**Background**

Farms and spraying contractors with small, steep or wet fields can't always bring in a tractor sprayer. They need a battery-powered spraying quadcopter that one person can carry in a van, fill at the field's edge and fly over the crop. A specialist maker will sell it through agricultural dealers, who will also repair it. Planned volume is 300 a year.

**Goals**

- Carry 10 litres (10 kg) of water-based spray.
- Fly for 10 minutes from take-off with a full tank.
- Cover a swath of at least 4 m and empty the tank within 5 minutes. Spraying must stop without dripping.
- Give a peak thrust of at least 1.8 times the loaded weight, for gusts and climbs.
- Let one person ready it for flight, pack it away, refill it and change its batteries without tools. The filling opening must be at least 50 mm across.
- Let a dealer replace a motor, a rotor blade or a whole arm with hand tools.

**Constraints**

- Take-off mass: 30 kg at most.
- Ready to fly: within a circle of 2.4 m over the rotor tips, to suit farm tracks.
- Packed: within a van bay of 800 x 800 mm, 650 mm high, batteries and tank in place.
- Power: 44.4 V lithium packs, which dealers' chargers serve.
- Spray tips: standard flat fan tips to ISO 10625, with 8 mm flats.
- Landing: survive a 3 g landing with a full tank on level ground.
- Environment: outdoors in rain, dust and its own spray mist, with farm chemicals on every outside surface.

The designer's answer:

## What 26 kg in the air asks for

I estimate 16 kg with batteries and an empty tank, so 26 kg at take-off. Each rotor lifts 26 × 9.81 / 4 = 64 N in hover. The thrust target asks for 115 N at peak; I size for 127 N.

| Load case | Working | Result |
|---|---|---|
| Arm at its outer clamp, full thrust | 127 N × 0.50 m | 64 N·m |
| Arm at its folding joint | 127 N × 0.33 m | 42 N·m |
| Each leg, 3 g landing | 26 × 9.81 × 3 / 4 | 191 N |

## Layout: lift, fold and spray

| Choice | Taken | Alternative | Why it loses |
|---|---|---|---|
| Rotor | 762 mm | 610 mm | Hover power goes with 1/diameter: 3200 W becomes 4000 W, and 80 % of the same 710 Wh lasts 8.5 minutes |
| Packing | Outer arms fold sideways | Outer arms fold down | A hanging arm would meet the splayed leg |
| Nozzles | One under each rotor | Cross boom of the same 1050 mm nozzle spread | Too long for the 800 mm bay, so it needs a fold of its own |

Rotor axes lie 650 mm from the centre. Neighbouring discs clear each other by 157 mm, and the tip circle is 2062 mm. The tank hangs below the arms with the batteries in a recess on top. The filler stands behind the canopy, so a can reaches it from above.

## Rotor and motor

With a disc of 0.456 m², ideal hover power is about 485 W per rotor. At 70 % rotor efficiency that is about 690 W on the shaft.

| | Needed | Available |
|---|---|---|
| Hover torque, about 2800 rpm | 690 / 293 = 2.4 N·m | 2.5 N·m rated |
| Peak torque | 2.4 × 127 / 64 = 4.8 N·m | 5.5 N·m |
| Peak current per arm | 58 A, set in the controller | 60 A plugs, 80 A controller |

Direct drive needs no reducer. The continuous margin is thin: one to two extra kilograms use it up. A fully loaded hover must show, before release, that the windings stay within their rated temperature; if they don't, the stator must grow.

Two packs of 8 Ah in parallel hold 710 Wh. Using 80 % at 3200 W gives 10.7 minutes.

Each blade has a moment of 12 500 g·mm about the shaft, so it pulls 0.0125 × 298² = 1.1 kN at 2850 rpm and 2.1 kN at 3950 rpm. A 10 mm steel bush carries this in double shear, 19 MPa at the peak. The M5 bolt only clamps. The blade rises outward, so the pull offsets the steady lift moment at its neck. Grooves and pockets core the thick root so that it can be moulded soundly.

## Arms that lock by hand

A 35 × 1.5 mm carbon tube has a section modulus of 1268 mm³, so 64 N·m gives 50 MPa. Two clamps, 50 mm apart, hold it between two plates.

At the joint, a tongue and fork turn on a 5 mm pin. An M46 × 2 sleeve draws the faces together. Run back 46 mm, it frees the arm to swing 130°. With the blades laid toward the joint, the packed aircraft is about 700 mm square.

A hand torque of 4 N·m gives roughly 4 / (0.2 × 0.046) = 430 N of preload. That resists only about 9 N·m, so in flight the underside of the joint loads the sleeve, with up to 42 / 0.0435 = 1.0 kN. Even on a quarter of its girth and half of its 13 mm, the large thread sees 1000 / (36 × 6.5) = 4 MPa in shear, where 6061-T6 yields at about 140 MPa; wear and play must be tested. Hover alone brings 64 × 0.33 = 21 N·m, so each sleeve needs a hand-released catch against unscrewing. That need is missed, and the model has no such catch: a tight sleeve stops at another angle as its thread wears, and a catch that holds it at any of them, yet comes free in a gloved hand, has still to be worked out.

## Tank, spray line and landing gear

The tank hangs on four M5 bolts under two bent hangers. Steel spacers in moulded sleeves keep bolt preload off the plastic. Tray and pump screw into seven welded bosses in blind pockets, so none of their screws reaches the liquid.

Four tips at 0.6 l/min and 3 bar use 2.4 l/min, against a pump rated at 3.5 l/min. Each nozzle holder has a valve that shuts below 0.5 bar. A rubber sleeve lets a drop tube yield when it strikes the crop.

Legs are 16 × 1.5 mm tube, modulus 227 mm³. The foot stands about 120 mm outboard of the leg's top: 191 × 0.12 = 23 N·m, or 101 MPa. The 6061-T6 yields at about 240 MPa.

## Materials and processes at 300 a year

| Pieces | Material | Process and its demands |
|---|---|---|
| Centre plates | 6061-T6, 2 mm | Laser cut; flat, no pockets |
| Clamps, collars, tees, motor mounts, hubs | 6061-T6 | Milled; 3.2 mm or larger inside corners in pockets |
| Joint halves, sleeve | 7075-T6 inner half, 6061-T6 others | Turned, then milled |
| Motor base and bell | 6061-T6 | Turned, then milled; bearing seats kept bare |
| Flux ring; shaft; spacer | Mild steel; 420; 303 stainless | Turned |
| Arm tubes | Carbon laminate | Bought, cut and drilled |
| Blades | PA6-GF30 | Injection moulded; draft and cored roots |
| Legs, hangers | 6061-T6 tube | Bent soft, then aged |
| Skids, drop tubes | 6063-T6 tube | Sawn; bent |
| Canopy | ABS | Vacuum formed; 3° draft |
| Tank | HDPE | Rotationally moulded; even wall, 6 mm edge radii |
| Tank necks | HDPE | Turned, spin-welded |
| Battery tray | 5052-H32 | Cut and bent |

Stators, magnets, controllers, bearings, pump, nozzle holders, fittings, avionics and packs are bought.

## Leads and hoses across the fold

Motor leads run through the arm and a 19 mm way in the joint, under a braided sleeve. They coil in the tubes, which gives slack for folding. Plus and minus are twisted together, and the compass stands on a 14 mm pedestal away from them. The 8 mm spray hose runs outside, tied under the arm.

## Building and servicing it

The centre body is built first, then the finished arms go into their clamps. Landing gear pushes up into the tees; the tank, with pump and tray, bolts below. Nozzles and hoses follow, then the canopy, packs and balanced propellers.

Once the rubber boot on its plug is pushed back and the plug is drawn, a pack lifts 10.5 mm, level with the tank's rim, and slides out forward, with 2 mm to spare under the battery plugs. Once the mount's cover is lowered and the motor unplugged, four screws from inside release it. Changing an arm is slower: its tee holds a leg, so the tank comes down first, then that side of the landing gear. Blades are paired by moment and balanced on their hub, so a dealer changes both blades of a propeller, not one. Dealers get matched pairs and the balancing mandrel. A pair differs by 25 g·mm at most, and 25 / 350 = 0.07 g sanded off the heavy blade, 350 mm from the shaft, puts that right.

## Check against the brief

The catch for the sleeves, the blade fatigue run, the fully loaded hover and the low hose hold up the release.

| Target | Verdict |
|---|---|
| 10 litres | About 10.8 to the brim by estimate; to be tested by filling |
| 10 minutes loaded | 10.7 by calculation; to be tested |
| 4 m swath | Not shown yet: with 110° fans at 45° to the flight path, 1.05 + 2 × 1.5 × tan 55° × cos 45° = 4.1 m from 1.5 m above the crop; the effect of the downwash is to be tested |
| Empty in 5 minutes | 10 / 2.4 = 4.2 minutes at 3 bar; pump pressure to be tested |
| No drip | Valve in each holder; to be tested |
| 1.8 × thrust | 508 / 255 = 2.0 by calculation; to be tested on a stand |
| 30 kg | 26 kg estimated; to be weighed |
| 2.4 m circle | Met, 2.06 m |
| 800 × 800 × 650 mm bay | Met, about 700 × 700 × 547 mm |
| No tools in the field | Met for refilling and batteries: straps, plugs and screw cap; open for the arms until their hand sleeves have a catch |
| 50 mm filling opening | Met, 60 mm |
| Dealer repair | Met with hand tools, the arm slowly; a blade is changed together with its partner, and the pair balanced on the dealer's mandrel |
| 44.4 V packs | Met |
| ISO 10625 tips | Met: the caps take tips with 8 mm flats; the model shows the 015 tip in orange, the standard's colour for 01, and must make it green |
| 3 g landing | Leg at 101 MPa; whole load path to be tested |
| Rain, dust, mist and chemicals | Sealed motor plugs, potted speed controllers, drains, and rubber boots over the battery plugs, whose leads are sealed in with adhesive-lined shrink sleeve; the boots end 4 mm above the feet of the plugs over the packs, and so leave the pack its 2 mm; to be tested, the air-cooled motors with dust too |

Weak spots:

- The loss of one rotor brings the aircraft down. The flight controller keeps it inside a mapped fence, at no more than 6 m/s and 10 m above the ground; its barometer can't feel a slope, so the map must hold the ground's heights too. From 10 m it falls for √(2 × 10 / 9.81) = 1.4 s and carries 8.6 m; a second before the other rotors stop adds 6 m. I double that for wind and tumbling: people must stay 30 m outside the fence. A blade that breaks off could fly farther, one more reason for the fatigue run.
- The main supply has no fuse, because a blown one would do the same. Each pack has its own, of 200 A and 58 V, which clears a short but, should the other pack fail, carries the whole 4 × 58 = 232 A, 1.16 times its rating, until the aircraft is back at the 72 A of hover. Fuse, pack (8 Ah × 25 C = 200 A) and plug (120 A) must be tested with that burst.
- Blade fatigue is unproven; the rim of the pivot bore is the first place to inspect. A fatigue run must first set the life after which blades are scrapped.
- Folded arms have no catch and swing free until a strap is drawn round all four, which pulls them against their stops. It is to come in the box, but isn't in the model yet: hook-and-loop, 25 mm wide and 2.5 m long, for a way round of about 2.1 m.
- One hose loop hangs less than 75 mm above the ground, where stubble can snag it. This hose, from the flow meter to the Y, must be led higher or guarded before release.

design.py (build123d, millimetres) builds the pieces and their assembly, and ends with product, the parts list, where each made piece names the folder of its shop programs. Its other words: bodies: what moves as one, the first standing still; joins: how the copies of a body hold; joints: a tree, each at 0 in the pose drawn; stops: copies that meet at the end of a range; springs: their two ends; cables: drawn only; order: each copy with the way it comes from, and how far; show: about six seconds of the product at work; carries: the load of its use; yearly: how many are made in a year; spec: the ratings, loads, sizes and flows of such a product; drives: what moves each axis; tools: tool points with their payload; balances: it walks, flies, swims or balances; tolerances: datums, sizes and fits that matter, by piece. Part 1 of 4:

FILE: design.py
"""Four-rotor crop sprayer: 10 litre tank, 1300 mm wheelbase, folding arms and blades."""

import functools
import math

from build123d import *


# ---- Common
LEAD_IN = 0.5
SLIT = 1.2
SLIP = 0.1  # play of a tube in its socket
CORNER = 3.2  # milled inside corners
PITCH = {3: 0.5, 4: 0.7, 5: 0.8}
SQUEEZE = 0.4  # of flat gaskets
CLEAR = {3: 3.4, 4: 4.5, 5: 5.5}

# ---- Arms: x runs outward from the middle of the aircraft, z from the arm's axis
ARM_Z = 462
ARM_ANGLES = (45, 135, 225, 315)
ROTOR_R = 650
TUBE_D, TUBE_WALL = 35, 1.5
SOCKET_D = 39
SOCKET_BORE = TUBE_D + SLIP
TUBE_START = 82
LOCATING_HOLE = 4.1  # a screw in it sets the arm's length and levels its motor
RIVET_D, RIVET_HOLE, RIVET_HEAD, RIVET_SUNK = 3.2, 3.3, 6.7, 0.3

# ---- Centre body
PLATE_T, PLATE_GAP = 2, 46
LOWER_Z = ARM_Z - PLATE_GAP / 2 - PLATE_T
FLOOR_Z = LOWER_Z + PLATE_T
UPPER_Z = ARM_Z + PLATE_GAP / 2
DECK_Z = UPPER_Z + PLATE_T
LOWER_INSET = 4.5
UPPER_PLAN = [(58, 152, 12), (126, 92, 10)]
HATCH_X, HATCH_W, HATCH_L = 64, 54, 72
CLAMP_AT, CLAMP_W, CLAMP_T = (95, 145), 54, 10
CLAMP_SCREW_Y, CLAMP_SLIT_Z, CLAMP_THREAD = 22, 8, 8
STANDOFF_D, STANDOFF_THREAD = 7, 8
STANDOFFS = [(sx * x, sy * y) for x, y in ((112, 28), (44, 140)) for sx in (1, -1) for sy in (1, -1)]
BLOCK_L, BLOCK_T, BLOCK_H, BLOCK_SCREW_X, BLOCK_SCREW_Y, BLOCK_SCREW_Z = 22, 10, 12, 7, 6.5, 8
BLOCK_Y, BLOCK_THREAD = 58, 7.5
SEAL_T, SEAL_INSETS = 3, (1.1, 12)
GROMMET_AT, GROMMET_HOLE = (104, 0), 14
GROMMET_WAYS = [(-2, 0, 5), (2.5, 2, 2.5), (2.5, -2, 2.5)]  # x, y and diameter of the pump's supply, the meter's lead and the pump's signal lead
FLOOR_DRAIN_X, FLOOR_DRAIN_Y, FLOOR_DRAIN_D = 108, 60, 4
SEAL_NOTCH_D = 7
BOARD_W, BOARD_CUT, BOARD_T, BOARD_HOLE, BOARD_POST = 96, 10, 1.6, 3.2, 15
BOARD_SCREW = 37
BOARD_Z = FLOOR_Z + BOARD_POST
PLUG_L, PLUG_W, PLUG_H, PLUG_KEY = 21, 15.5, 8, 2.5  # XT60: it needs a round way of 17
PLUG_PIN_R, PLUG_PITCH, PLUG_LUG_AT, PLUG_LUG_PITCH, PLUG_LUG_SLOT = 39, 7.2, 6, 13.5, (1.7, 0.6)  # XT60PW-F: two pins, and two anchor lugs ahead of them
PLUG_BACK, PLUG_SHOULDER, PLUG_NOSE, PLUG_SHROUD = 1.85, 7.65, 7.7, 0.85
PLUG_R = PLUG_PIN_R + PLUG_SHOULDER
LAMP_Y, LAMP_W, LAMP_H, LAMP_SCREW_X = -185, 70, 14, 30
BULLET_X, BULLET_Y, BULLET_D = (-31, -14, 14, 31), -166, 12  # AS150
BULLET_DROP, BULLET_COLLAR_D, BULLET_COLLAR_H = 41, 14, 3
BULLET_BOOT_D, BULLET_BOOT_BORE, BULLET_BOOT_L = 15, 0.95 * BULLET_D, BULLET_DROP - 4  # it ends above the plug's foot, so that a pack still slides out below
HOLDER_L, HOLDER_W, HOLDER_H, HOLDER_SCREW_X = 100, 17, 10, (-44, 0, 44)
BATTERY_PADS = [(-17, -4), (-34, -20), (-20, -34), (-4, -17)]  # on the board: plus and minus of one pack, then of the other
BATTERY_EYE, PLUG_EYE = 4.5, 2.7
PUMP_OUTLET, MODULE_OUTLET = (30, -22), (22, 28)
SATELLITE_D, SATELLITE_H, SATELLITE_Y = 54, 15, 128
PEDESTAL_H, PEDESTAL_D, PEDESTAL_STEM_D, PEDESTAL_T = 14, 44, 14, 2.5  # it lifts the compass to just under the roof, away from the power leads

# ---- Canopy: z from its rim
CANOPY_Z, CANOPY_WALL, CANOPY_DRAFT, CANOPY_EDGE = 427, 1.8, 3, 13
CANOPY_PLAN = [(74, 196, 22), (80, 152, 12), (135, 97, 30)]  # x, y, radius of one quarter's corners
ROOF_X = (55, 100, 145)
ROOF = [(-215, 80, 76, 62), (-160, 87, 83, 76), (-100, 96, 92, 82), (-40, 107, 100, 76),  # y, then heights at the crown, shoulder and eave
        (20, 114, 103, 62), (80, 112, 96, 50), (140, 101, 84, 42), (215, 74, 60, 30)]
GILLS = [((103, -22, 107), 8, 38), ((121, -14, 99), 3, 44)]  # flutes in each shoulder: middle, rise in degrees, half length
GILL_R = 7.5
ARM_HOLE = SOCKET_D + 1.5
ARM_SEAL_D, ARM_SEAL_BORE, ARM_SEAL_T, ARM_SEAL_SQUEEZE = 48, SOCKET_D - 0.5, 5, 1  # it follows the canopy's rounded corner
APRON_W, APRON_H, APRON_T, APRON_FOOT_T, APRON_FOOT_L = ARM_HOLE - 1, 28, 2, 2.4, 9
WINDOW_W, WINDOW_H, WINDOW_R, WINDOW_LAP, WINDOW_FLANGE = 48, 13, 3.2, 2, 1.2
WINDOW_BOSS = CANOPY_WALL + 0.4
RIM_SCREW_Z = FLOOR_Z + BLOCK_SCREW_Z

# ---- Root collar and leg tee
LUG_W, LUG_DROP, PINCH_Z = 21, 26, -22
LEG_R, TEE_L, TEE_PINCH_X = 205, 40, 16
COLLAR_FROM, COLLAR_LUG, COLLAR_TO, COLLAR_SCREW = CLAMP_AT[1] + CLAMP_T / 2, 170, LEG_R - TEE_L / 2, 177
TEE_DROP, TEE_CORNER, LEG_TOP, LEG_SCREW_Z = 48, 7, -20, -38

# ---- Folding joint: x from the faces that close
JOINT_R = 322
PIVOT = (6.5, 15.25)
FOLD, MITRE = 130, 123.5
LOCK_D, LOCK_PITCH, LOCK_FROM = 46, 2, -15
INNER_FROM, INNER_SEAT, INNER_RIVET = -52, -19, -45
FLANGE_D, FLANGE_L = 43.5, 18
OUTER_TO, OUTER_SEAT, OUTER_RIVET = 71, 22, 36
CABLE_BORE, CABLE_Y, CABLE_CHAMFER, SPOT_FACE_D = 19, -1.5, 1.3, 8  # the way passes the arm's plug, and lies off centre to clear the pivot
CABLE_DRILL, FUNNEL_D = 15, 25  # a funnel at the tube's end leads the plug in
TONGUE_T, TONGUE_R, TONGUE_PLAY = 14, 5, 0.2
PIN_D, PIN_L = 5, 24
PIN_SEAT_D, PIN_EYE_D = PIN_D - 0.02, PIN_D + 0.15  # the play in the eye lets the faces close
FORK_SAW, FORK_SAW_AT = 40, (3.5, 29.7)
SLEEVE_D, SLEEVE_FROM, SLEEVE_TO, SLEEVE_NOSE_D, SLEEVE_CONE = 50, -19, 25, 44, 9
SLEEVE_RELIEF, SLEEVE_PLAY, SLEEVE_TRAVEL = (-2, 3), 0.3, OUTER_TO - SLEEVE_TO
GRIP_FLUTES, GRIP_FROM, GRIP_D, GRIP_DEPTH = 24, -11, 8, 0.5
STOP_RING_D, STOP_RING_L = 42, 3
LIP_RING_X, LIP_CORD, LIP_GROOVE_D, LIP_GROOVE_W = 21, 1.5, 41.6, 2

# ---- Motor mount: x from the rotor's axis
MOUNT_TOP, MOUNT_BOTTOM, MOUNT_DECK, MOUNT_WALL, MOUNT_EDGE = 11, -15, 4, 3, 2
MOUNT_PLAN = [(-54, 22, 0), (-40, 30, 14), (56, 30, 20)]
MOUNT_FROM, MOUNT_SEAT, MOUNT_RIVET, MOUNT_MOUTH = -101, -63, -72, 1
MOUNT_CABLE_D, MOUNT_CABLE_Z, CABLE_BUSH_BORE = 20, (MOUNT_TOP + MOUNT_BOTTOM) / 2, 18  # the arm's plug passes through the bush
PILOT_DEPTH, WELL_D, WELL_FLOOR, WELL_BOSS_D, WELL_BOSS_Z, WEEP_D = 2.5, 18, 3, 22, 1.5, 2  # a well shuts the rotor's end screw off from the wires
PHASE_AT, PHASE_SLOT = (-32, -6), (24, 11)  # the motor's plug passes through it, and a grommet then shuts it
PHASE_WIRE_D, PHASE_PITCH, PHASE_GROMMET_LIP, PHASE_GROMMET_T = 3, 5, 1.5, 1.2
COVER_SCREWS = [(x, y) for x in (-30, 33) for y in (-25.5, 25.5)]
MOUNT_POCKET = [(-51, 21, 3.5), (-24, 21, 5), (-17, 27, 4), (20, 27, 4), (27, 21, 5), (53, 21, 12)]
COVER_THREAD = 8
COVER_T, FIN_H, FIN_T, FIN_FROM, FIN_GAP = 2, 4, 2, -46, 4
FINS = [(3, 55), (9, 55), (15, 54), (20.5, 51.5)]  # y, and the end at the nose
PAD_W, PAD_FROM, PAD_TO = 20, -4, 40
COVER_DRAINS = [(-48.5, 17.5), (-48.5, -17.5), (0, 24.5), (0, -24.5), (50.5, 0)]  # one is low whichever way the aircraft leans
ESC_FROM, ESC_L, ESC_W, ESC_H = -2, 50, 40, 14
ESC_SOCKET, ESC_SUPPLY_Y, ESC_SUPPLY_Z, ESC_SIGNAL_Z = 10, 11, 4.5, 10  # the supply and throttle leads are potted in
PHASE_PLUG_W, PHASE_PLUG_H, PHASE_PLUG_L, PHASE_KEY = 21, 9, 18, (4, 3)  # the key's length and chamfer
PHASE_GROOVE, PHASE_GROOVE_DEPTH, PHASE_SEAL_W, PHASE_SEAL_T = (5, 8), 1, 2, 1.25  # from the plug's tip

# ---- Motor: z from the mount's deck
MOTOR_D, MOTOR_H = 87, 40
FOOT_D, FOOT_H, FOOT_CIRCLE, PILOT_D, PILOT_H = 76, 6.5, 40, 28, 2
VENT_R, VENT_W, VENT_ARC = 30, 11, 46
INTAKE_W, INTAKE_H = 42, 4.5
STATOR_D, STATOR_BORE, STATOR_Z, STATOR_H, SLOTS, COIL_END = 79.2, 30, 11, 20, 24, 3
STEM_SHOULDER_D, STEM_BORE, STEM_TOP = 34, 21, STATOR_Z + STATOR_H
STEM_D = STATOR_BORE - 0.04  # room for the glue
SHAFT_D, BEARING_D, BEARING_W = 12, 24, 6  # 6901
BEARING_SEAT_D = BEARING_D - 0.01  # M7
BEARING_Z = (-PILOT_H, STEM_TOP - BEARING_W)
RING_BORE, RING_FROM, RING_TO = 84, 7.5, 37
RING_STEP_D, RING_STEP_Z = 83, STEM_TOP + 1  # the magnets stop against this step
REGISTER_D = RING_STEP_D - 0.04  # the ring is bonded: a press fit of steel on aluminium would let go in a frost
POLES, MAGNET_T = 28, 2
BELL_Z, BELL_TOP_D, BELL_HUB_D, BELL_HUB_Z = 35, 80, 34, 32
BELL_WINDOWS, BELL_WINDOW_R, BELL_SPOKE = 6, (20, 37), 7
SHAFT_HEAD_D, SHAFT_HEAD_H, SHAFT_END, SHAFT_THREAD = 16, 3, -1.4, 10
JOURNAL_D = SHAFT_D - 0.01
SPACER_D, SPACER_BORE = 15.4, 12.2
SPACER_FLANGE_D, SPACER_FLANGE = STEM_BORE - 0.6, (2, 4)  # it centres the spacer until the shaft is in
SPACER_L = BEARING_Z[1] - BEARING_Z[0] - BEARING_W
PRESS = 0.03

# ---- Propeller: z from the top of the motor
ROTOR_ANGLES = (-46, 36, -47, 31)
HUB_CIRCLE, HUB_BOSS_D, HUB_BOSS_H, HUB_BAR_T, HUB_W = 26, 36, 5, 9, 28
HUB_RIB_L, HUB_RIB_W, HUB_RIB_GAP, HUB_THREAD, HUB_PILOT_D = 46.5, 9, 3, 7, SHAFT_HEAD_D + 0.05
HUB_EYE_X, HUB_EYE_Z, HUB_EYE_D = 10, 3, 4  # through the rib, above the bar
HUB_SINK_D, HUB_SINK, NUT_SLOT, NUT_SLOT_DEPTH = 6, 3, (13.3, 8.3), 6
BLADE_PIVOT, ROOT_D, ROOT_H, ROOT_PARTING = 38, HUB_W, 10, 5
DRAG_RING, DRAG_CORD, DRAG_GROOVE, DRAG_GROOVE_DEPTH, ROOT_PLAY = 14, 2.5, (6.6, 9.8), 1.65, 0.35
BUSH_SEAT_D, BUSH_SEATS, BUSH_BORE, ROOT_BORE = 10, (1.5, 1), 5.2, 10.2  # seats in the hub and in its plate
BUSH_D, BUSH_EDGE = BUSH_SEAT_D - 0.05, 0.3
BLADE_WASHER_D, BLADE_WASHER_T, TOP_PLATE_T = 20, 1, 2.5
BAR_TOP = HUB_BOSS_H + HUB_BAR_T
ROOT_GAP = ROOT_H + ROOT_PLAY + 2 * BLADE_WASHER_T
BUSH_L = ROOT_GAP + sum(BUSH_SEATS)
BLADE_EDGE, ROOT_RAMP = 1, (3, 2.8)  # the eye's faces slope down to the neck, so that no notch is left there
ROOT_CORES, ROOT_CORE_R, ROOT_CORE_D, ROOT_CORE_DEPTH, ROOT_CORE_FROM = 7, 9.4, 2.4, 6, 60
NECK_CORE_X, NECK_CORE_L, NECK_CORE_W, NECK_CORE_H = 9, 60, 2, 8  # grooves that core the neck from below
NECK_CORES = ((6, 1), (0, 3), (-6, 6))  # y, and the angle at which the floor falls to run out in the twisted face
# x from the pivot, y of the leading and trailing edge, z of these edges, thickness, camber: 30 inches, 67 N at 2850 rpm and 127 N at 3950.
# The camber is low, so that the lift doesn't twist the blade, and the blade rises so that its pull takes the lift's moment off the shank
BLADE = [(5, 12, -12, 5.4, 4.6, 9.8, 0), (20, 12, -12, 5.6, 4.8, 8.2, 0.1), (42, 18, -22, 10.5, -1, 5.6, 1), (72, 25, -33, 14, -6, 5.6, 2),
         (110, 25, -32, 15, -2.5, 5.4, 2), (160, 23, -29, 15.4, 2.2, 4.8, 1.8), (215, 20, -25, 15.4, 5.4, 4, 1.5), (270, 16, -21, 15.4, 8, 3.2, 1.2),
         (315, 11, -17, 15.2, 10.2, 2.4, 0.9), (334, 5, -14, 14.6, 11.4, 1.9, 0.5), (343, -3, -13, 11.8, 10.3, 1.5, 0.2)]
SWELL = ((0, 0), (0.08, 0.58), (0.3, 1), (0.55, 0.88), (0.8, 0.48), (1, 0))  # share of the chord, share of the thickness
# The neck bends once a turn in forward flight: in glass-filled nylon it is a full oval that grows to the eye's height
NECK_TO, NECK_SWELL = 20, (0, 0.64, 0.98, 0.98, 0.9, 0)  # up to this x, these shares of the thickness
BLADE_FOLD, BLADE_STOWED = 125, 90
PAIR_MOMENT, PROPELLER_UNBALANCE = 25, 5  # g mm about the shaft: between the two blades of a pair, of some 12500 each, and what balancing may leave

# ---- Drop tube: x from the rotor's axis, z from the arm's
DROP_X, DROP_D, DROP_WALL, DROP_BEND, DROP_Z, DROP_END = 18, 16, 1, 40, -234, 120
DROP_FLANGE_L, DROP_FLANGE_W, DROP_FLANGE_T, DROP_FLANGE_EDGE, DROP_SCREW_X, SPIGOT_L = 44, 34, 11, 2, 17, 22
DROP_TOP = MOUNT_BOTTOM - COVER_T - FIN_H
BOOT_D, BOOT_L, BOOT_SCREW, BOOT_THREAD = 22, 58, 6, 7
BOOT_BORE = 0.95 * DROP_D
BOOT_TOP = DROP_TOP - DROP_FLANGE_T

# ---- Nozzle holder, a bought unit: z from the drop tube's axis, the valve's sizes along the valve
NOZZLE_X = 94
SADDLE_L, SADDLE_D, EAR_Y, EAR_T, EAR_SCREW_Y, EAR_GAP, STRAP_H = 22, 22, 24, 3.5, 17, 0.5, 16
NECK_D = 11
INLET_Z, INLET_D, INLET_BORE, INLET_FROM, INLET_SEAT, INLET_TO = -24, 11, 4.5, -44, -37, 19
INLET_RELIEF_D, INLET_RELIEF_L = 8.4, 1.5
G18_D, G18_PITCH, G14_D, G14_PITCH = 9.73, 0.907, 13.16, 1.337
BARREL_D, BARREL_BORE, BARREL_END, STRAINER_TOP = 18, 12, -82.5, -50
VALVE_Z, VALVE_DIP = -40, 30
VALVE_D, VALVE_FROM, VALVE_FACE, CHAMBER_D, CHAMBER_FROM = 24, 25, 35, 18, 25
SEAT_D, PASSAGE_D, FEED_OFFSET = 7, 4, 6.3
DIAPHRAGM_D, DIAPHRAGM_T, DIAPHRAGM_RECESS, VALVE_LIFT = 22, 1.5, 1.25, 0.45
KNOB_D, KNOB_LOBE_D, KNOB_FROM, KNOB_TO, KNOB_BOSS_D, KNOB_END, KNOB_BORE = 29, 34, 26, 39, 18, 51, 13
PLUNGER_D, PLUNGER_T, PLUNGER_STEM_D, SPRING_D, SPRING_WIRE, SPRING_FREE = 12.6, 2, 6, 9, 0.7, 17
SPRING_SEAT = KNOB_END - 2.5
SPRING_L = SPRING_SEAT - VALVE_FACE - DIAPHRAGM_T - PLUNGER_T
PLUNGER_L = PLUNGER_T + SPRING_L - VALVE_LIFT
KNOB_PITCH = 1.5
CAP_D, CAP_TOP, CAP_WAIST, CAP_END, CAP_END_D, CAP_WING = 26, -73, -88, -97, 17, 17
CAP_PLAY, CAP_TURN, CAP_DETENT = 0.2, 90, 0.3
BAYONET_R, BAYONET_W, BAYONET_Z = 10.7, 5, (-79, -76)
TIP_FLANGE_D, TIP_FLANGE_T, TIP_D, TIP_FLATS, TIP_END, TIP_SEAL_T, STRAINER_FLANGE = 15, 2.5, 10, 8, -100, 2, 1  # flat fan tip to ISO 10625
STRAINER_D, TIP_SEAL_D, TIP_SEAL_BORE = 9.5, 15.8, 9.2  # the seals are tight in the cap and on the strainer, so that all come off together
STRAINER_Z = BARREL_END - TIP_SEAL_T + SQUEEZE - STRAINER_FLANGE  # its flange lies between two seals
TIP_TOP = STRAINER_Z - TIP_SEAL_T + SQUEEZE

# ---- Landing gear
LEG_D, LEG_WALL, LEG_BEND = 16, 1.5, 50
LEG_XY = LEG_R * math.sqrt(0.5)
KNEE_Z, SKID_X, HEEL_Y, LEG_END_Y = 358, 258, 275, 137
FOAM_D, FOAM_BORE, FOAM_UP, FOAM_ALONG = 30, 15.5, 103, 116
SKID_Z = FOAM_D / 2
SKID_D, SKID_WALL, SKID_L, SKID_SCREW_Y, SKID_COLLAR_L = 12.7, 1.5, 370, 143, 12
HANGER_D, HANGER_WALL, HANGER_BEND, HANGER_Y, HANGER_FOOT_Y = 14, 3, 28, 108, 68  # a thick wall, which the tank screws can't crush
HANGER_TOP, HANGER_KNEE, HANGER_SCREW_Y = 412, 382, 48
HANGER_CLAMP_Z, HANGER_CLAMP_H, HANGER_SLIT = 393, 16, 3

# ---- Tank: z from its bottom
TANK_Z, TANK_WALL, TANK_EDGE = 180, 3, 6
TANK_X, TANK_FRONT, TANK_REAR, TANK_RIM, RAIL_TOP, RAIL_Y = 120, -185, 316, 148, 164, (-128, 168)
TANK_FACETS = [((84, TANK_FRONT, 0), (43, -36, 0)), ((TANK_X, 140, 0), (176, 78, 0)),  # a point and the outward direction of each slanted face
               ((66, 0, 0), (74, 0, -54)), ((0, -112, 0), (0, -73, -68)), ((0, 104, 0), (0, 116, -212))]
LEDGE_X, LEDGE_Y, LEDGE_Z = 162, 118, (116, 141)
BOLT_WAY_D, TANK_SPACER_D, TANK_WASHER_D, TANK_WASHER_T = 9, 8, 20, 1.2
RECESS_X, RECESS_Y, RECESS_Z = 88, (-152, 125), 134
DRAIN_X, FLANK = 30, 40  # half the width of the notch's floor; its flanks, and those of the step below, lean by this angle
PANEL, PANEL_DEPTH = ((58, 60), (78, 160)), 3  # the sunk panel in the front: x and z of two corners
CHANNEL_W, CHANNEL_Y, CHANNEL_DEPTH = 38, (-145.5, 88.5), 4  # for the battery straps
STEP_X, STEP_Y, STEP_Z = 23, -90, 14
FILLER_Y, FILLER_D, FILLER_NECK_H, FILLER_PITCH, FILLER_THREAD = 266, 70, 50, 3, 20
FILLER_CAP_D, FILLER_CAP_H, FILLER_CAP_T, FILLER_GRIPS, FILLER_RELIEF, VENT_D = 76, 32, 3, 24, (-8, -3.2), 4
GASKET_RECESS_D, GASKET_SPIGOT_D, GASKET_SPIGOT_H, GASKET_SPIGOT_T = 66.4, 57, 2.6, 1.8  # the gasket is stretched on the spigot and stays in the cap
OUTLET_Y, OUTLET_D, OUTLET_DROP, OUTLET_PITCH, OUTLET_THREAD = 35, 36, 18, 2, 12
FILLER_BORE, OUTLET_BORE, NECK_SPIGOT, NECK_FLANGE, NECK_FLANGE_T = 60, 22, 5, 8, 3  # spigot over the bore, flange over the thread
OUTLET_CAP_D, OUTLET_CAP_H, OUTLET_CAP_T, OUTLET_RELIEF, OUTLET_RELIEF_D, OUTLET_CORE, OUTLET_SEAT_D = 44, 19, 7, (1.5, 4.5), OUTLET_D + 0.6, 33.8, 26.5
FILLER_GASKET, OUTLET_GASKET, GASKET_T = (65, GASKET_SPIGOT_D - 0.6), (OUTLET_CORE - 0.4, OUTLET_BORE), 2
FILLER_MOUTH, OUTLET_MOUTH = (64, 2), (33.4, 0.3)  # diameter and length of the land that presses the gasket
BOSS_D, BOSS_TIP_D, BOSS_L, BOSS_EDGE = 18, 16, 14, 2
INSERT_FACE_D, INSERT_FACE_T, INSERT_D, INSERT_FOOT_D, INSERT_L, INSERT_THREAD = 13, 2, 8, 11, 11, 9.5
HANGER_Z = TANK_Z + LEDGE_Z[1] + HANGER_D / 2
LEDGE_BOLTS = [(sx * LEG_XY, sy * HANGER_SCREW_Y) for sx in (1, -1) for sy in (1, -1)]
TRAY_INSERTS = [(0, -118), (0, -20), (60, 106), (-60, 106)]
PUMP_INSERTS = [(-50, -96), (50, -96), (0, -41)]
TRAY_HOLE, PUMP_FOOT_HOLE = 8.5, 7  # wide, since the tank shrinks unevenly, yet smaller than an insert's face
WIDE_WASHER = (15, 5.3, 2)

# ---- Batteries, pump and plumbing
TRAY_W, TRAY_Y, TRAY_T, TRAY_LIP, TRAY_CORNER = 163.4, (-146, 118), 1.5, 11, 5
BUFFER_Y, BUFFER_W, BUFFER_L, BUFFER_H = (-69, 35), 16.5, 70, 20  # foam between the packs gives way to a wide or swollen one
TRAY_Z = TANK_Z + RECESS_Z
PACK_X, PACK_FRONT, PACK_L, PACK_W, PACK_H, PACK_EDGE = 44, -136, 215, 72, 66, 12
TRAY_TOP, MAT_W, MAT_L, MAT_T = TRAY_Z + TRAY_T, 64, 200, 2
PACK_Z = TRAY_TOP + MAT_T
WEB_W, WEB_T, STRAP_SLOT = 25, 2, 5
PACK_PLUG_X, PACK_PLUG_Z, PACK_PLUG, PACK_PLUG_PITCH = 17.5, 364, (24, 11, 26), 12  # XT120
PACK_BOOT_T = 1.2  # the boot just clears the battery strap
PUMP_Y, PUMP_Z, PUMP_D, PUMP_FROM, PUMP_HEAD, PUMP_TO = -68, 162, 29, -48, 32, 68
PUMP_PORT_X, PUMP_PORT_Z, PUMP_PORT_Y = (42, 60), -6, 34
PUMP_HEAD_W, PUMP_SOCKET_Z, PUMP_SOCKETS = 40, 5, [(60, 10), (48, 7)]  # x and width, for supply and signal
HOSE_D, HOSE_BORE, FITTING_D, HOSE_GRIP, COLLET_D, COLLET_L = 8, 5, 14, 10, 10, 3
HOSE_SEAT_D = HOSE_D - 0.1  # a fitting's O-ring presses on the hose
TEE_AT, TEE_ARM, WYE_SPLAY = (131, 108, 286), 19, 26
TIE_W, TIE_T, TIE_DROP = 5, 1, 29
SOCKET_TIES, TUBE_TIE = (284, 556), 401
CLIP_W, CLIP_T, CLIP_R = 12, 0.8, 5
CLIP_Z = TANK_Z + LEDGE_Z[0] - TANK_WASHER_T - CLIP_R  # of the hose in it

UP = (Align.CENTER, Align.CENTER, Align.MIN)
DOWN = (Align.CENTER, Align.CENTER, Align.MAX)
SUBTRACT = Mode.SUBTRACT


# ======== Sketches, cutters and places that the pieces share

def aim(point, direction):
    """The place at a point whose z points the given way."""
    return Plane(point, z_dir=direction).location


def about_z(*points):
    """Half section (r, z) of a piece that is round about z."""
    with BuildSketch(Plane.XZ) as section:
        Polygon(*points, align=None)
    return section.sketch


def about_x(*points):
    """Half section (x, r) of a piece that is round about x."""
    with BuildSketch() as section:
        Polygon(*points, align=None)
    return section.sketch


def rounded(corners, inset=0):
    """A plan through corners (x, y, radius)."""
    with BuildSketch() as plan:
        Polygon(*[c[:2] for c in corners], align=None)
        for x, y, radius in corners:
            if radius:
                fillet(plan.vertices().sort_by_distance((x, y, 0))[0], radius)
        if inset:
            offset(amount=-inset)
    return plan.sketch


def twofold(side):
    return [(x, -y, r) for x, y, r in side] + side[::-1]


def fourfold(quarter):
    half = twofold(quarter)
    return half + [(-x, y, r) for x, y, r in half[::-1]]


def ring_of(diameter, count=4, start=45):
    return [(diameter / 2 * math.cos(a), diameter / 2 * math.sin(a)) for a in (math.radians(start + 360 * k / count) for k in range(count))]


def on_arm(angle, r, across=0):
    """x and y of a point that lies r along an arm."""
    return tuple(Vector(r, across).rotate(Axis.Z, angle))[:2]


def tapped(d, depth):
    """A blind tapped hole from z = 0 down, with the run-out and the drill's point."""
    core, floor = (d - PITCH[d]) / 2, -depth - 2.5 * PITCH[d]
    with BuildPart() as hole:
        revolve(about_z((0, 0), (d / 2, 0), (d / 2, -depth), (core, -depth), (core, floor), (0, floor - 0.6 * core)), Axis.Z)
    return hole.part


def seat(d, depth):
    """A bore from z = 0 down, with a lead-in."""
    with BuildPart() as bore:
        revolve(about_z((0, 0), (d / 2 + LEAD_IN, 0), (d / 2, -LEAD_IN), (d / 2, -depth), (0, -depth)), Axis.Z)
    return bore.part


def rivet_sink():
    """Hole and 120 degree countersink for a flush rivet, from the head's face down."""
    sink = (RIVET_HEAD - RIVET_HOLE) / 2 * math.tan(math.radians(30))
    with BuildPart() as hole:
        revolve(about_z((0, 1), (RIVET_HEAD / 2 + math.tan(math.radians(60)), 1), (RIVET_HOLE / 2, -sink), (RIVET_HOLE / 2, -5), (0, -5)), Axis.Z)
    return hole.part


def side_rivets(x):
    return [aim((x, s * (SOCKET_D / 2 - RIVET_SUNK), 0), (0, s, 0)) for s in (1, -1)]


def ring(outside, bore, height):
    with BuildPart() as piece:
        Cylinder(outside / 2, height, align=UP)
        Hole(bore / 2)
    return piece.part


def span(xs, ys, zs):
    """A block between pairs of faces."""
    with BuildPart() as block:
        with Locations((sum(xs) / 2, sum(ys) / 2, sum(zs) / 2)):
            Box(*[b - a for a, b in (xs, ys, zs)])
    return block.part


def bent_tube(points, radius, d, wall):
    with BuildPart() as tube:
        with BuildLine() as path:
            FilletPolyline(*points, radius=radius)
        with BuildSketch(Plane(points[0], z_dir=Vector(points[1]) - Vector(points[0]))):
            Circle(d / 2)
            Circle(d / 2 - wall, mode=SUBTRACT)
        sweep(path=path.wire())
    return tube.part


# ======== Centre body

def canopy_inset(z):
    """How far the canopy's inner face lies inside the rim's outline at a height."""
    return CANOPY_WALL + (z - CANOPY_Z) * math.tan(math.radians(CANOPY_DRAFT))


BLOCK_X = CANOPY_PLAN[2][0] - canopy_inset(FLOOR_Z + BLOCK_H)
RIM_SCREW_Y = BLOCK_X - CANOPY_PLAN[2][0] + canopy_inset(RIM_SCREW_Z - 2.8) - CANOPY_WALL - 0.15  # on the formed and painted wall
# Rim blocks: the face that is screwed to lies at y = 0 and looks toward -y
RIM_BLOCKS = [Location((sx * BLOCK_X, sy * BLOCK_Y, FLOOR_Z), (0, 0, sx * 90)) for sx in (1, -1) for sy in (1, -1)]
LAMP_BLOCKS = [Location((s * LAMP_SCREW_X, LAMP_Y, FLOOR_Z)) for s in (1, -1)]
BLOCK_SCREWS = [tuple((b * Pos(s * BLOCK_SCREW_X, BLOCK_SCREW_Y)).position)[:2] for b in RIM_BLOCKS + LAMP_BLOCKS for s in (1, -1)]
CLAMP_SCREWS = {side: [on_arm(a, r, side * CLAMP_SCREW_Y) for a in ARM_ANGLES for r in CLAMP_AT] for side in (1, -1)}
LOCATING_SCREWS = [on_arm(a, CLAMP_AT[0]) for a in ARM_ANGLES]
HOLDER_SCREWS = [(x, BULLET_Y) for x in HOLDER_SCREW_X]
BOARD_POSTS = [on_arm(a, BOARD_SCREW, BOARD_SCREW) for a in ARM_ANGLES]


def make_lower_plate():
    with BuildPart() as plate:
        with BuildSketch():
            add(rounded(fourfold(CANOPY_PLAN), LOWER_INSET))
            with Locations(*CLAMP_SCREWS[1], *CLAMP_SCREWS[-1]):
                Circle(CLEAR[4] / 2, mode=SUBTRACT)
            with Locations(*STANDOFFS, *BLOCK_SCREWS, *BOARD_POSTS, *HOLDER_SCREWS):
                Circle(CLEAR[3] / 2, mode=SUBTRACT)
            with Locations(*[(x, BULLET_Y) for x in BULLET_X]):
                Circle(BULLET_D / 2 + SLIP, mode=SUBTRACT)
            with Locations(GROMMET_AT):
                Circle(GROMMET_HOLE / 2, mode=SUBTRACT)
            with GridLocations(2 * FLOOR_DRAIN_X, 2 * FLOOR_DRAIN_Y, 2, 2):
                Circle(FLOOR_DRAIN_D / 2, mode=SUBTRACT)
        extrude(amount=PLATE_T)
    return plate.part


def make_upper_plate():
    with BuildPart() as plate:
        with BuildSketch():
            add(rounded(fourfold(UPPER_PLAN)))
            with Locations((HATCH_X, 0), (-HATCH_X, 0)):  # the motor plugs are reached through these
                RectangleRounded(HATCH_W, HATCH_L, 14, mode=SUBTRACT)
            with Locations(*CLAMP_SCREWS[1], *CLAMP_SCREWS[-1], *LOCATING_SCREWS):
                Circle(CLEAR[4] / 2, mode=SUBTRACT)
            with Locations(*STANDOFFS):
                Circle(CLEAR[3] / 2, mode=SUBTRACT)
        extrude(amount=PLATE_T)
    return plate.part


def make_arm_clamp():
    top = PLATE_GAP / 2
    with BuildPart() as clamp:
        Box(CLAMP_T, CLAMP_W, PLATE_GAP)
        with Locations(aim((CLAMP_T / 2, 0, 0), (1, 0, 0))):
            add(seat(SOCKET_BORE, CLAMP_T), mode=SUBTRACT)
        with Locations((0, CLAMP_W / 2, CLAMP_SLIT_Z)):
            Box(CLAMP_T, CLAMP_W, SLIT, mode=SUBTRACT)
        with Locations(*[aim((0, -CLAMP_SCREW_Y, s * top), (0, 0, s)) for s in (1, -1)]):
            add(tapped(4, CLAMP_THREAD), mode=SUBTRACT)
        with Locations((0, CLAMP_SCREW_Y, CLAMP_SLIT_Z)):  # the pinch screw comes from below
            Cylinder(4 / 2, PLATE_GAP, align=UP, mode=SUBTRACT)
            Cylinder(CLEAR[4] / 2, PLATE_GAP, align=DOWN, mode=SUBTRACT)
        Cylinder(4 / 2, top, align=UP, mode=SUBTRACT)  # for the locating screw
    return clamp.part


def make_standoff():
    with BuildPart() as post:
        Cylinder(STANDOFF_D / 2, PLATE_GAP, align=UP)
        with Locations(aim((0, 0, PLATE_GAP), (0, 0, 1)), aim((0, 0, 0), (0, 0, -1))):
            add(tapped(3, STANDOFF_THREAD), mode=SUBTRACT)
    return post.part


def make_rim_block():
    with BuildPart() as block:
        Box(BLOCK_L, BLOCK_T, BLOCK_H, align=(Align.CENTER, Align.MIN, Align.MIN))
        with Locations(*[aim((s * BLOCK_SCREW_X, BLOCK_SCREW_Y, 0), (0, 0, -1)) for s in (1, -1)]):
            add(tapped(3, BLOCK_THREAD), mode=SUBTRACT)
        with Locations(aim((0, 0, BLOCK_SCREW_Z), (0, -1, 0))):
            Hole(3 / 2)
    return block.part


def make_plug_holder():
    # It traps the collars of the four battery sockets on the lower plate
    with BuildPart() as holder:
        with BuildSketch():
            RectangleRounded(HOLDER_L, HOLDER_W, 4)
        extrude(amount=HOLDER_H)
        with Locations(*[aim((x, 0, 0), (0, 0, -1)) for x in BULLET_X]):
            CounterBoreHole(BULLET_D / 2 + SLIP, BULLET_COLLAR_D / 2 + SLIP, BULLET_COLLAR_H)
        with Locations(*[(x, 0) for x in HOLDER_SCREW_X]):
            Hole(3 / 2)
    return holder.part


def flute(length, radius):
    """A spindle along y, with its seam on top."""
    with BuildPart() as spindle:
        with BuildSketch(Plane.YZ):
            Ellipse(length, radius)
            split(bisect_by=Plane.XZ, keep=Keep.BOTTOM)
        revolve(axis=Axis.Y)
    return spindle.part


@functools.cache
def canopy_body(inset=0):
    """The solid under the canopy's outer face, or under a face that lies inset inside it."""
    with BuildPart() as roof:
        for y, crown, shoulder, eave in ROOF:
            with BuildSketch(Plane.XZ.offset(-y)):
                with BuildLine():
                    half = list(zip(ROOF_X, (crown - 1 - inset, shoulder - 1.1 * inset, eave - 1.45 * inset)))
                    arch = Spline(*[(-x, z) for x, z in half[::-1]], (0, crown - inset), *half)
                    Polyline(arch @ 1, (ROOF_X[-1], -20), (-ROOF_X[-1], -20), arch @ 0)
                make_face()
        loft()
    with BuildPart() as body:
        extrude(rounded(fourfold(CANOPY_PLAN), inset), 125, taper=CANOPY_DRAFT)
        add(roof.part, mode=Mode.INTERSECT)
        fillet(body.faces().sort_by(Axis.Z)[-1].edges(), CANOPY_EDGE - inset)
        for (x, y, z), rise, length in GILLS:
            with Locations(*[Location((s * x, y, z), (rise, 0, 0)) for s in (1, -1)]):
                add(flute(length + 3 * inset, GILL_R + inset), mode=SUBTRACT)
    return body.part


APRON_R = sum(CANOPY_PLAN[1][:2]) * math.sqrt(0.5)


def make_canopy():
    with BuildPart() as canopy:
        add(canopy_body())
        add(canopy_body(CANOPY_WALL), mode=SUBTRACT)
        with Locations(*[aim((0, 0, ARM_Z - CANOPY_Z), (*on_arm(a, 1), 0)) for a in ARM_ANGLES]):
            Cylinder(ARM_HOLE / 2, LEG_R, align=UP, mode=SUBTRACT)
        with BuildSketch():  # each hole is open downward, so that the canopy lifts off over the arms
            with PolarLocations(APRON_R, 4, ARM_ANGLES[0]):
                Rectangle(ARM_HOLE, ARM_HOLE)
        extrude(amount=ARM_Z - CANOPY_Z, mode=SUBTRACT)
        with Locations(*[aim((0, s * BLOCK_Y, RIM_SCREW_Z - CANOPY_Z), (1, 0, 0)) for s in (1, -1)]):
            Hole(CLEAR[3] / 2)
        with BuildSketch(Plane.XZ):
            with Locations((0, RIM_SCREW_Z - CANOPY_Z)):
                RectangleRounded(WINDOW_W, WINDOW_H, WINDOW_R)
        extrude(amount=LEG_R, mode=SUBTRACT)
    return canopy.part


def make_arm_apron():
    # y runs up the canopy's wall from its rim and z outward; the foot's draft lays it flat on the lower plate
    lean = math.radians(CANOPY_DRAFT)
    with BuildPart() as apron:
        with BuildSketch():
            Rectangle(APRON_W, APRON_H, align=(Align.CENTER, Align.MIN))
            with Locations((0, (ARM_Z - CANOPY_Z) / math.cos(lean))):
                Circle(SOCKET_D / 2 + 0.4, mode=SUBTRACT)
        extrude(amount=-APRON_T)
        with BuildSketch(Plane.XY.offset(-APRON_T)):
            with Locations((0, (FLOOR_Z - CANOPY_Z + APRON_T * math.sin(lean)) / math.cos(lean))):
                Rectangle(APRON_W - 3, APRON_FOOT_T, align=(Align.CENTER, Align.MIN))
        extrude(amount=-APRON_FOOT_L, taper=CANOPY_DRAFT)
    return apron.part


def make_window():
    with BuildPart() as window:
        with BuildSketch():
            RectangleRounded(WINDOW_W + 2 * WINDOW_LAP, WINDOW_H + 2 * WINDOW_LAP, WINDOW_R + WINDOW_LAP)
        extrude(amount=-WINDOW_FLANGE)
        with BuildSketch():
            RectangleRounded(WINDOW_W - 0.5, WINDOW_H - 0.5, WINDOW_R - 0.2)
        extrude(amount=WINDOW_BOSS)
    return window.part


def make_canopy_seal():
    with BuildPart() as seal:
        with BuildSketch():
            add(rounded(fourfold(CANOPY_PLAN), SEAL_INSETS[0]))
            add(rounded(fourfold(CANOPY_PLAN), SEAL_INSETS[1]), mode=SUBTRACT)
            with Locations(*BLOCK_SCREWS[:2 * len(RIM_BLOCKS)]):  # notched round the screws' heads
                Circle(SEAL_NOTCH_D / 2, mode=SUBTRACT)
        extrude(amount=SEAL_T)
    return seal.part


def make_arm_seal():
    # Stretched on the root collar, it covers the gap round the arm in the canopy
    return ring(ARM_SEAL_D, ARM_SEAL_BORE, ARM_SEAL_T)


def make_power_board():
    with BuildPart() as board:
        with BuildSketch() as outline:
            Rectangle(BOARD_W, BOARD_W)
            chamfer(outline.vertices(), BOARD_CUT)
            with GridLocations(2 * BOARD_SCREW, 2 * BOARD_SCREW, 2, 2):
                Circle(BOARD_HOLE / 2, mode=SUBTRACT)
            with Locations(*BATTERY_PADS):
                Circle(BATTERY_EYE / 2, mode=SUBTRACT)
            with PolarLocations(PLUG_PIN_R, 4), GridLocations(0, PLUG_PITCH, 1, 2):
                Circle(PLUG_EYE / 2, mode=SUBTRACT)
            with PolarLocations(PLUG_PIN_R + PLUG_LUG_AT, 4), GridLocations(0, PLUG_LUG_PITCH, 1, 2):
                SlotOverall(*PLUG_LUG_SLOT, mode=SUBTRACT)
        extrude(amount=BOARD_T)
    return board.part


def make_lamp_board():
    with BuildPart() as board:
        with BuildSketch():
            Rectangle(LAMP_W, LAMP_H)
            with GridLocations(2 * LAMP_SCREW_X, 0, 2, 1):
                Circle(BOARD_HOLE / 2, mode=SUBTRACT)
        extrude(amount=BOARD_T)
    return board.part


# ======== Arms

def arm_tube(length, holes):
    # Roll-wrapped carbon, bought cut and drilled; its holes clock everything that sits on it
    with BuildPart() as tube:
        with BuildSketch(Plane.YZ):
            Circle(TUBE_D / 2)
            Circle(TUBE_D / 2 - TUBE_WALL, mode=SUBTRACT)
        extrude(amount=length)
        with Locations(*[aim((x, 0, 0), way) for x, way in holes]):
            Cylinder(RIVET_HOLE / 2, 2 * TUBE_D, mode=SUBTRACT)
    return tube.part


INNER_TUBE_L = JOINT_R + INNER_SEAT - TUBE_START
INNER_TUBE_HOLES = [(r - TUBE_START, (0, 1, 0)) for r in (LEG_R, JOINT_R + INNER_RIVET)]
OUTER_TUBE_L = ROTOR_R + MOUNT_SEAT - JOINT_R - OUTER_SEAT
OUTER_TUBE_HOLES = [(OUTER_RIVET - OUTER_SEAT, (0, 1, 0)), (OUTER_TUBE_L + MOUNT_RIVET - MOUNT_SEAT, (0, 0, 1))]


def make_inner_tube():
    with BuildPart() as tube:
        add(arm_tube(INNER_TUBE_L, INNER_TUBE_HOLES))
        with Locations((CLAMP_AT[0] - TUBE_START, 0, 0)):
            Cylinder(LOCATING_HOLE / 2, TUBE_D, align=UP, mode=SUBTRACT)
    return tube.part


def make_outer_tube():
    return arm_tube(OUTER_TUBE_L, OUTER_TUBE_HOLES)


def keyhole(drop, x):
    """A ring round the arm with a lug under it, drawn across the arm at x."""
    with BuildSketch(Plane.YZ.offset(x)) as section:
        Circle(SOCKET_D / 2)
        Rectangle(LUG_W, drop, align=(Align.CENTER, Align.MAX))
        fillet(section.vertices().filter_by(lambda v: -SOCKET_D / 2 < v.Y < -1), CORNER)
    return section.sketch


def pinch_hole():
    """Clear above z = 0 and tapped M3 below."""
    with BuildPart() as hole:
        Cylinder(CLEAR[3] / 2, LUG_W, align=UP)
        Cylinder(3 / 2, LUG_W, align=DOWN)
    return hole.part


def make_root_collar():
    # It stops the arm against the outer clamp and fills the hole in the canopy
    length = COLLAR_TO - COLLAR_FROM
    with BuildPart() as collar:
        with BuildSketch(Plane.YZ):
            Circle(SOCKET_D / 2)
        extrude(amount=length)
        extrude(keyhole(LUG_DROP, COLLAR_LUG - COLLAR_FROM), COLLAR_TO - COLLAR_LUG)
        with Locations(aim((length, 0, 0), (1, 0, 0))):
            add(seat(SOCKET_BORE, length), mode=SUBTRACT)
        Box(2 * length, SLIT, LUG_DROP, align=DOWN, mode=SUBTRACT)
        with Locations(aim((COLLAR_SCREW - COLLAR_FROM, 0, PINCH_Z), (0, -1, 0))):
            add(pinch_hole(), mode=SUBTRACT)
    return collar.part


def make_leg_tee():
    # A band at each end is sawn free and pinches the arm; the middle and the leg's socket are not slit, and keep their size
    with BuildPart() as tee:
        extrude(keyhole(LUG_DROP, -TEE_L / 2), TEE_L)
        with BuildSketch(Plane.XY.offset(-LUG_DROP)):
            RectangleRounded(LUG_W, LUG_W, TEE_CORNER)
        extrude(amount=LUG_DROP - TEE_DROP)
        with Locations(aim((TEE_L / 2, 0, 0), (1, 0, 0))):
            add(seat(SOCKET_BORE, TEE_L), mode=SUBTRACT)
        with Locations(aim((0, 0, -TEE_DROP), (0, 0, -1))):
            add(seat(LEG_D + SLIP, TEE_DROP + LEG_TOP), mode=SUBTRACT)
        with GridLocations(LUG_W + SLIT, 0, 2, 1):
            Box(SLIT, 2 * SOCKET_D, TEE_DROP, align=DOWN, mode=SUBTRACT)
        with GridLocations(LUG_W + TEE_L, 0, 2, 1):
            Box(TEE_L, SLIT, TEE_DROP, align=DOWN, mode=SUBTRACT)
        with Locations(*side_rivets(0)):  # they clock the leg
            add(rivet_sink(), mode=SUBTRACT)
        with Locations(*[aim((s * TEE_PINCH_X, 0, PINCH_Z), (0, -1, 0)) for s in (1, -1)]):
            add(pinch_hole(), mode=SUBTRACT)
        with Locations(aim((0, 0, LEG_SCREW_Z), (0, 1, 0))):
            Cylinder(CLEAR[3] / 2, 2 * LUG_W, mode=SUBTRACT)
    return tee.part


def cable_way(tube_end):
    """The bore for the leads, from a funnel at the tube's end to a chamfer in the joint's face at x = 0."""
    r, side = CABLE_BORE / 2, math.copysign(1, tube_end)
    with BuildPart() as way:
        with Locations((0, CABLE_Y, 0)):
            add(revolve(about_x((0, 0), (0, r + CABLE_CHAMFER), (side * CABLE_CHAMFER, r), (tube_end, r), (tube_end, 0)), Axis.X, mode=Mode.PRIVATE))
        with Locations(aim((tube_end, 0, 0), (-side, 0, 0))):
            Cone(FUNNEL_D / 2, CABLE_DRILL / 2, (FUNNEL_D - CABLE_DRILL) / 2, align=UP)
    return way.part

def make_inner_hinge():
    px, py = PIVOT
    with BuildPart() as half:
        revolve(about_x((INNER_FROM, 0), (INNER_FROM, SOCKET_D / 2 - LEAD_IN), (INNER_FROM + LEAD_IN, SOCKET_D / 2), (LOCK_FROM - 1, SOCKET_D / 2),
                        (LOCK_FROM - 1, LOCK_D / 2 - 1), (LOCK_FROM, LOCK_D / 2), (-1.5, LOCK_D / 2), (0, LOCK_D / 2 - 1.5), (0, 0)), Axis.X)
        with BuildSketch(Plane.XY.offset(TONGUE_T / 2), Plane.XY.offset(-TONGUE_T / 2 - LOCK_D / 2)):  # the mitre stops the folded arm
            with Locations(Location((px, py), MITRE)):
                with Locations((0, px + 0.05)):
                    Rectangle(2 * LOCK_D, LOCK_D, align=(Align.CENTER, Align.MAX))
        extrude(amount=LOCK_D / 2, mode=SUBTRACT)
        with BuildSketch():
            with Locations(Location((px, py), MITRE)):
                with Locations((0, px + 0.05)):
                    Rectangle(2 * LOCK_D, LOCK_D, align=(Align.CENTER, Align.MAX))
            with Locations((0, py + TONGUE_R)):
                Rectangle(2 * LOCK_D, LOCK_D, align=(Align.CENTER, Align.MIN), mode=Mode.INTERSECT)
        extrude(amount=TONGUE_T / 2, both=True, mode=SUBTRACT)
        with BuildSketch():
            with Locations(PIVOT):
                Circle(TONGUE_R)
                Rectangle(px + 2, 2 * TONGUE_R, align=(Align.MAX, Align.CENTER))
        extrude(amount=TONGUE_T / 2, both=True)
        with Locations(aim((INNER_FROM, 0, 0), (-1, 0, 0))):
            add(seat(SOCKET_BORE, INNER_SEAT - INNER_FROM), mode=SUBTRACT)
        add(cable_way(INNER_SEAT), mode=SUBTRACT)
        with Locations(PIVOT):
            Cylinder(PIN_EYE_D / 2, TONGUE_T, mode=SUBTRACT)
        with Locations(*side_rivets(INNER_RIVET)):
            add(rivet_sink(), mode=SUBTRACT)
    return half.part


def make_outer_hinge():
    px, py = PIVOT
    with BuildPart() as half:
        revolve(about_x((0, 0), (0, FLANGE_D / 2 - LEAD_IN), (LEAD_IN, FLANGE_D / 2), (FLANGE_L, FLANGE_D / 2), (FLANGE_L, SOCKET_D / 2),
                        (OUTER_TO - 1, SOCKET_D / 2), (OUTER_TO, SOCKET_D / 2 - LEAD_IN), (OUTER_TO, 0)), Axis.X)
        with BuildSketch():  # the heel is round about the pin
            with Locations(PIVOT):
                Rectangle(px, px, align=(Align.MAX, Align.MIN))
                Circle(px, mode=SUBTRACT)
        extrude(amount=FLANGE_D / 2, both=True, mode=SUBTRACT)
        with Locations(FORK_SAW_AT):
            Cylinder(FORK_SAW / 2, TONGUE_T + TONGUE_PLAY, mode=SUBTRACT)
        with Locations(*[aim((px, py, s * PIN_L / 2), (0, 0, s)) for s in (1, -1)]):
            Cylinder(SPOT_FACE_D / 2, FLANGE_D / 2, align=UP, mode=SUBTRACT)
        with Locations(PIVOT):
            Cylinder(PIN_SEAT_D / 2, FLANGE_D, mode=SUBTRACT)
        with Locations(aim((OUTER_TO, 0, 0), (1, 0, 0))):
            add(seat(SOCKET_BORE, OUTER_TO - OUTER_SEAT), mode=SUBTRACT)
        add(cable_way(OUTER_SEAT), mode=SUBTRACT)
        with Locations(*side_rivets(OUTER_RIVET)):
            add(rivet_sink(), mode=SUBTRACT)
    return half.part


def make_lock_sleeve():
    lip, barrel, groove = (SOCKET_D + SLEEVE_PLAY) / 2, (FLANGE_D + SLEEVE_PLAY) / 2, (LIP_RING_X - LIP_GROOVE_W / 2, LIP_RING_X + LIP_GROOVE_W / 2)
    with BuildPart() as sleeve:
        revolve(about_x((SLEEVE_FROM, LOCK_D / 2 + 0.3), (SLEEVE_FROM, SLEEVE_D / 2 - 0.8), (SLEEVE_FROM + 1.5, SLEEVE_D / 2), (SLEEVE_TO - SLEEVE_CONE, SLEEVE_D / 2),
                        (SLEEVE_TO, SLEEVE_NOSE_D / 2), (SLEEVE_TO, lip), (groove[1], lip), (groove[1], LIP_GROOVE_D / 2), (groove[0], LIP_GROOVE_D / 2), (groove[0], lip),
                        (FLANGE_L, lip), (FLANGE_L, barrel), (SLEEVE_RELIEF[1], barrel), (SLEEVE_RELIEF[1], LOCK_D / 2 + 0.2), (SLEEVE_RELIEF[0], LOCK_D / 2 + 0.2),
                        (SLEEVE_RELIEF[0], LOCK_D / 2), (SLEEVE_FROM + 0.3, LOCK_D / 2)), Axis.X)
        with BuildSketch(Plane.YZ.offset(GRIP_FROM)):  # flutes for the hand
            with PolarLocations((SLEEVE_D + GRIP_D) / 2 - GRIP_DEPTH, GRIP_FLUTES):
                Circle(GRIP_D / 2)
        extrude(amount=SLEEVE_TO - GRIP_FROM, mode=SUBTRACT)
    return sleeve.part


def make_stop_ring():
    # Bonded on the tube behind the outer half, it stops the sleeve while its O-ring is still on the socket
    with BuildPart() as stop:
        Cylinder(STOP_RING_D / 2, STOP_RING_L, align=UP)
        with Locations((0, 0, STOP_RING_L)):
            add(seat(SOCKET_BORE, STOP_RING_L), mode=SUBTRACT)
    return stop.part


MOUNT_OUTLINE = twofold(MOUNT_PLAN)
MOUNT_POCKET_OUTLINE = twofold(MOUNT_POCKET)


def make_motor_mount():
    rear = MOUNT_PLAN[0][0]
    with BuildPart() as mount:
        extrude(Pos(0, 0, MOUNT_BOTTOM) * rounded(MOUNT_OUTLINE), MOUNT_TOP - MOUNT_BOTTOM)
        fillet(mount.faces().sort_by(Axis.Z)[-1].edges().sort_by(Axis.X)[1:], MOUNT_EDGE)
        with BuildSketch(Plane.YZ.offset(MOUNT_FROM)):
            Circle(SOCKET_D / 2)
        extrude(amount=rear - MOUNT_FROM)
        chamfer(mount.faces().sort_by(Axis.X)[0].edges(), MOUNT_MOUTH)
        with BuildSketch(Plane.XZ):  # the socket slopes down to the deck
            Polygon((rear, MOUNT_TOP), (rear, MOUNT_TOP + 10), (rear - 10, MOUNT_TOP + 10), align=None)
        extrude(amount=SOCKET_D, both=True, mode=SUBTRACT)
        with BuildSketch(Plane.XY.offset(MOUNT_BOTTOM)):  # the speed controller's pocket, clear of the screw bosses
            add(rounded(MOUNT_POCKET_OUTLINE))
        extrude(amount=MOUNT_TOP - MOUNT_DECK - MOUNT_BOTTOM, mode=SUBTRACT)
        with Locations((0, 0, WELL_BOSS_Z)):
            Cylinder(WELL_BOSS_D / 2, MOUNT_TOP - WELL_BOSS_Z, align=UP)
        with Locations(aim((MOUNT_FROM, 0, 0), (-1, 0, 0))):
            add(seat(SOCKET_BORE, MOUNT_SEAT - MOUNT_FROM), mode=SUBTRACT)
        with Locations(aim((MOUNT_FROM, 0, MOUNT_CABLE_Z), (-1, 0, 0))):
            Cylinder(MOUNT_CABLE_D / 2, rear + 2 * MOUNT_WALL - MOUNT_FROM, align=DOWN, mode=SUBTRACT)
        with Locations((0, 0, MOUNT_TOP)):
            add(seat(PILOT_D + SLIP, PILOT_DEPTH), mode=SUBTRACT)
            Cylinder(WELL_D / 2, MOUNT_TOP - WELL_FLOOR, align=DOWN, mode=SUBTRACT)
            Hole(WEEP_D / 2)
            with Locations(*ring_of(FOOT_CIRCLE)):
                Hole(CLEAR[4] / 2)
        with BuildSketch(Plane.XY.offset(MOUNT_TOP)):
            with Locations(PHASE_AT):
                SlotOverall(*PHASE_SLOT, rotation=90)
        extrude(amount=-MOUNT_DECK, mode=SUBTRACT)
        with Locations(*[aim((x, y, MOUNT_BOTTOM), (0, 0, -1)) for x, y in COVER_SCREWS]):
            add(tapped(3, COVER_THREAD), mode=SUBTRACT)
        with Locations((MOUNT_RIVET, 0, 0)):
            Cylinder(RIVET_HOLE / 2, 2 * SOCKET_D, mode=SUBTRACT)
    return mount.part


def make_mount_cover():
    # The speed controller's heat sink; z from its inner face
    with BuildPart() as cover:
        extrude(rounded(MOUNT_OUTLINE), -COVER_T)
        with BuildSketch(Plane.XY.offset(-COVER_T)):
            for y, nose in FINS:
                for start, end in [(FIN_FROM, nose)] if y > PAD_W / 2 else [(FIN_FROM, PAD_FROM - FIN_GAP), (PAD_TO + FIN_GAP, nose)]:
                    with Locations(((start + end) / 2, y), ((start + end) / 2, -y)):
                        SlotOverall(end - start, FIN_T)
            with Locations(((PAD_FROM + PAD_TO) / 2, 0)):
                RectangleRounded(PAD_TO - PAD_FROM, PAD_W, 3)
        extrude(amount=-FIN_H)
        with BuildPart(mode=Mode.INTERSECT):  # the fins slope back from the nose
            extrude(rounded(MOUNT_OUTLINE), -COVER_T)
            extrude(Pos(0, 0, -COVER_T) * rounded(MOUNT_OUTLINE), -FIN_H, taper=45)
        with Locations(*COVER_SCREWS, *COVER_DRAINS):
            Hole(CLEAR[3] / 2)
        with Locations((DROP_X - DROP_SCREW_X, 0), (DROP_X + DROP_SCREW_X, 0)):
            Hole(3 / 2)
    return cover.part


# ======== Motor

def motor_intakes():
    """Four channels in the foot's underside, from the air slots to the rim."""
    with BuildSketch() as intakes:
        for angle in range(0, 360, 90):
            with Locations(Rot(0, 0, angle) * Pos(VENT_R - VENT_W / 2, 0)):
                RectangleRounded(VENT_R, INTAKE_W, VENT_W / 2, align=(Align.MIN, Align.CENTER))
    return intakes.sketch


def make_motor_base():
    stem, chamfer_h = STEM_D / 2, (MOTOR_D - FOOT_D) / 2
    with BuildPart() as base:
        revolve(about_z((STEM_BORE / 2, -PILOT_H), (PILOT_D / 2 - 0.3, -PILOT_H), (PILOT_D / 2, 0.3 - PILOT_H), (PILOT_D / 2, 0), (FOOT_D / 2, 0), (MOTOR_D / 2, chamfer_h),
                        (MOTOR_D / 2, FOOT_H), (STEM_SHOULDER_D / 2, FOOT_H), (STEM_SHOULDER_D / 2, STATOR_Z), (stem, STATOR_Z), (stem, STEM_TOP - LEAD_IN),
                        (stem - LEAD_IN, STEM_TOP), (STEM_BORE / 2, STEM_TOP)), Axis.Z)
        with Locations(aim((0, 0, STEM_TOP), (0, 0, 1)), aim((0, 0, -PILOT_H), (0, 0, -1))):
            add(seat(BEARING_SEAT_D, BEARING_W), mode=SUBTRACT)
        with BuildSketch():  # air comes in, and the phase wires go out, through four slots
            with PolarLocations(0, 4):
                SlotArc(Edge.make_circle(VENT_R, start_angle=-VENT_ARC / 2, end_angle=VENT_ARC / 2), VENT_W)
        extrude(amount=FOOT_H, mode=SUBTRACT)
        extrude(motor_intakes(), INTAKE_H, mode=SUBTRACT)  # the air reaches the slots over the mount's deck
        with Locations(*ring_of(FOOT_CIRCLE)):
            Cylinder(4 / 2, FOOT_H, align=UP, mode=SUBTRACT)
    return base.part


def make_bell():
    register, inner, outer = REGISTER_D / 2, *BELL_WINDOW_R
    with BuildPart() as bell:
        revolve(about_z((0, STEM_TOP), (SPACER_D / 2, STEM_TOP), (SPACER_D / 2, BELL_HUB_Z), (BELL_HUB_D / 2, BELL_HUB_Z), (BELL_HUB_D / 2, BELL_Z), (register - 0.3, BELL_Z),
                        (register, BELL_Z + 0.3), (register, RING_TO), (MOTOR_D / 2, RING_TO), (MOTOR_D / 2, RING_TO + 0.5), (BELL_TOP_D / 2, MOTOR_H), (0, MOTOR_H)), Axis.Z)
        with BuildSketch(Plane.XY.offset(BELL_Z)) as windows:  # the spokes pump the cooling air
            Circle(outer)
            Circle(inner, mode=SUBTRACT)
            with PolarLocations(outer / 2, BELL_WINDOWS):
                Rectangle(outer + 2, BELL_SPOKE, mode=SUBTRACT)
            fillet(windows.vertices(), CORNER)
        extrude(amount=MOTOR_H, mode=SUBTRACT)
        with Locations((0, 0, MOTOR_H)):
            add(seat(SHAFT_D, MOTOR_H), mode=SUBTRACT)
            with Locations(*ring_of(HUB_CIRCLE)):
                Hole(3 / 2)
    return bell.part
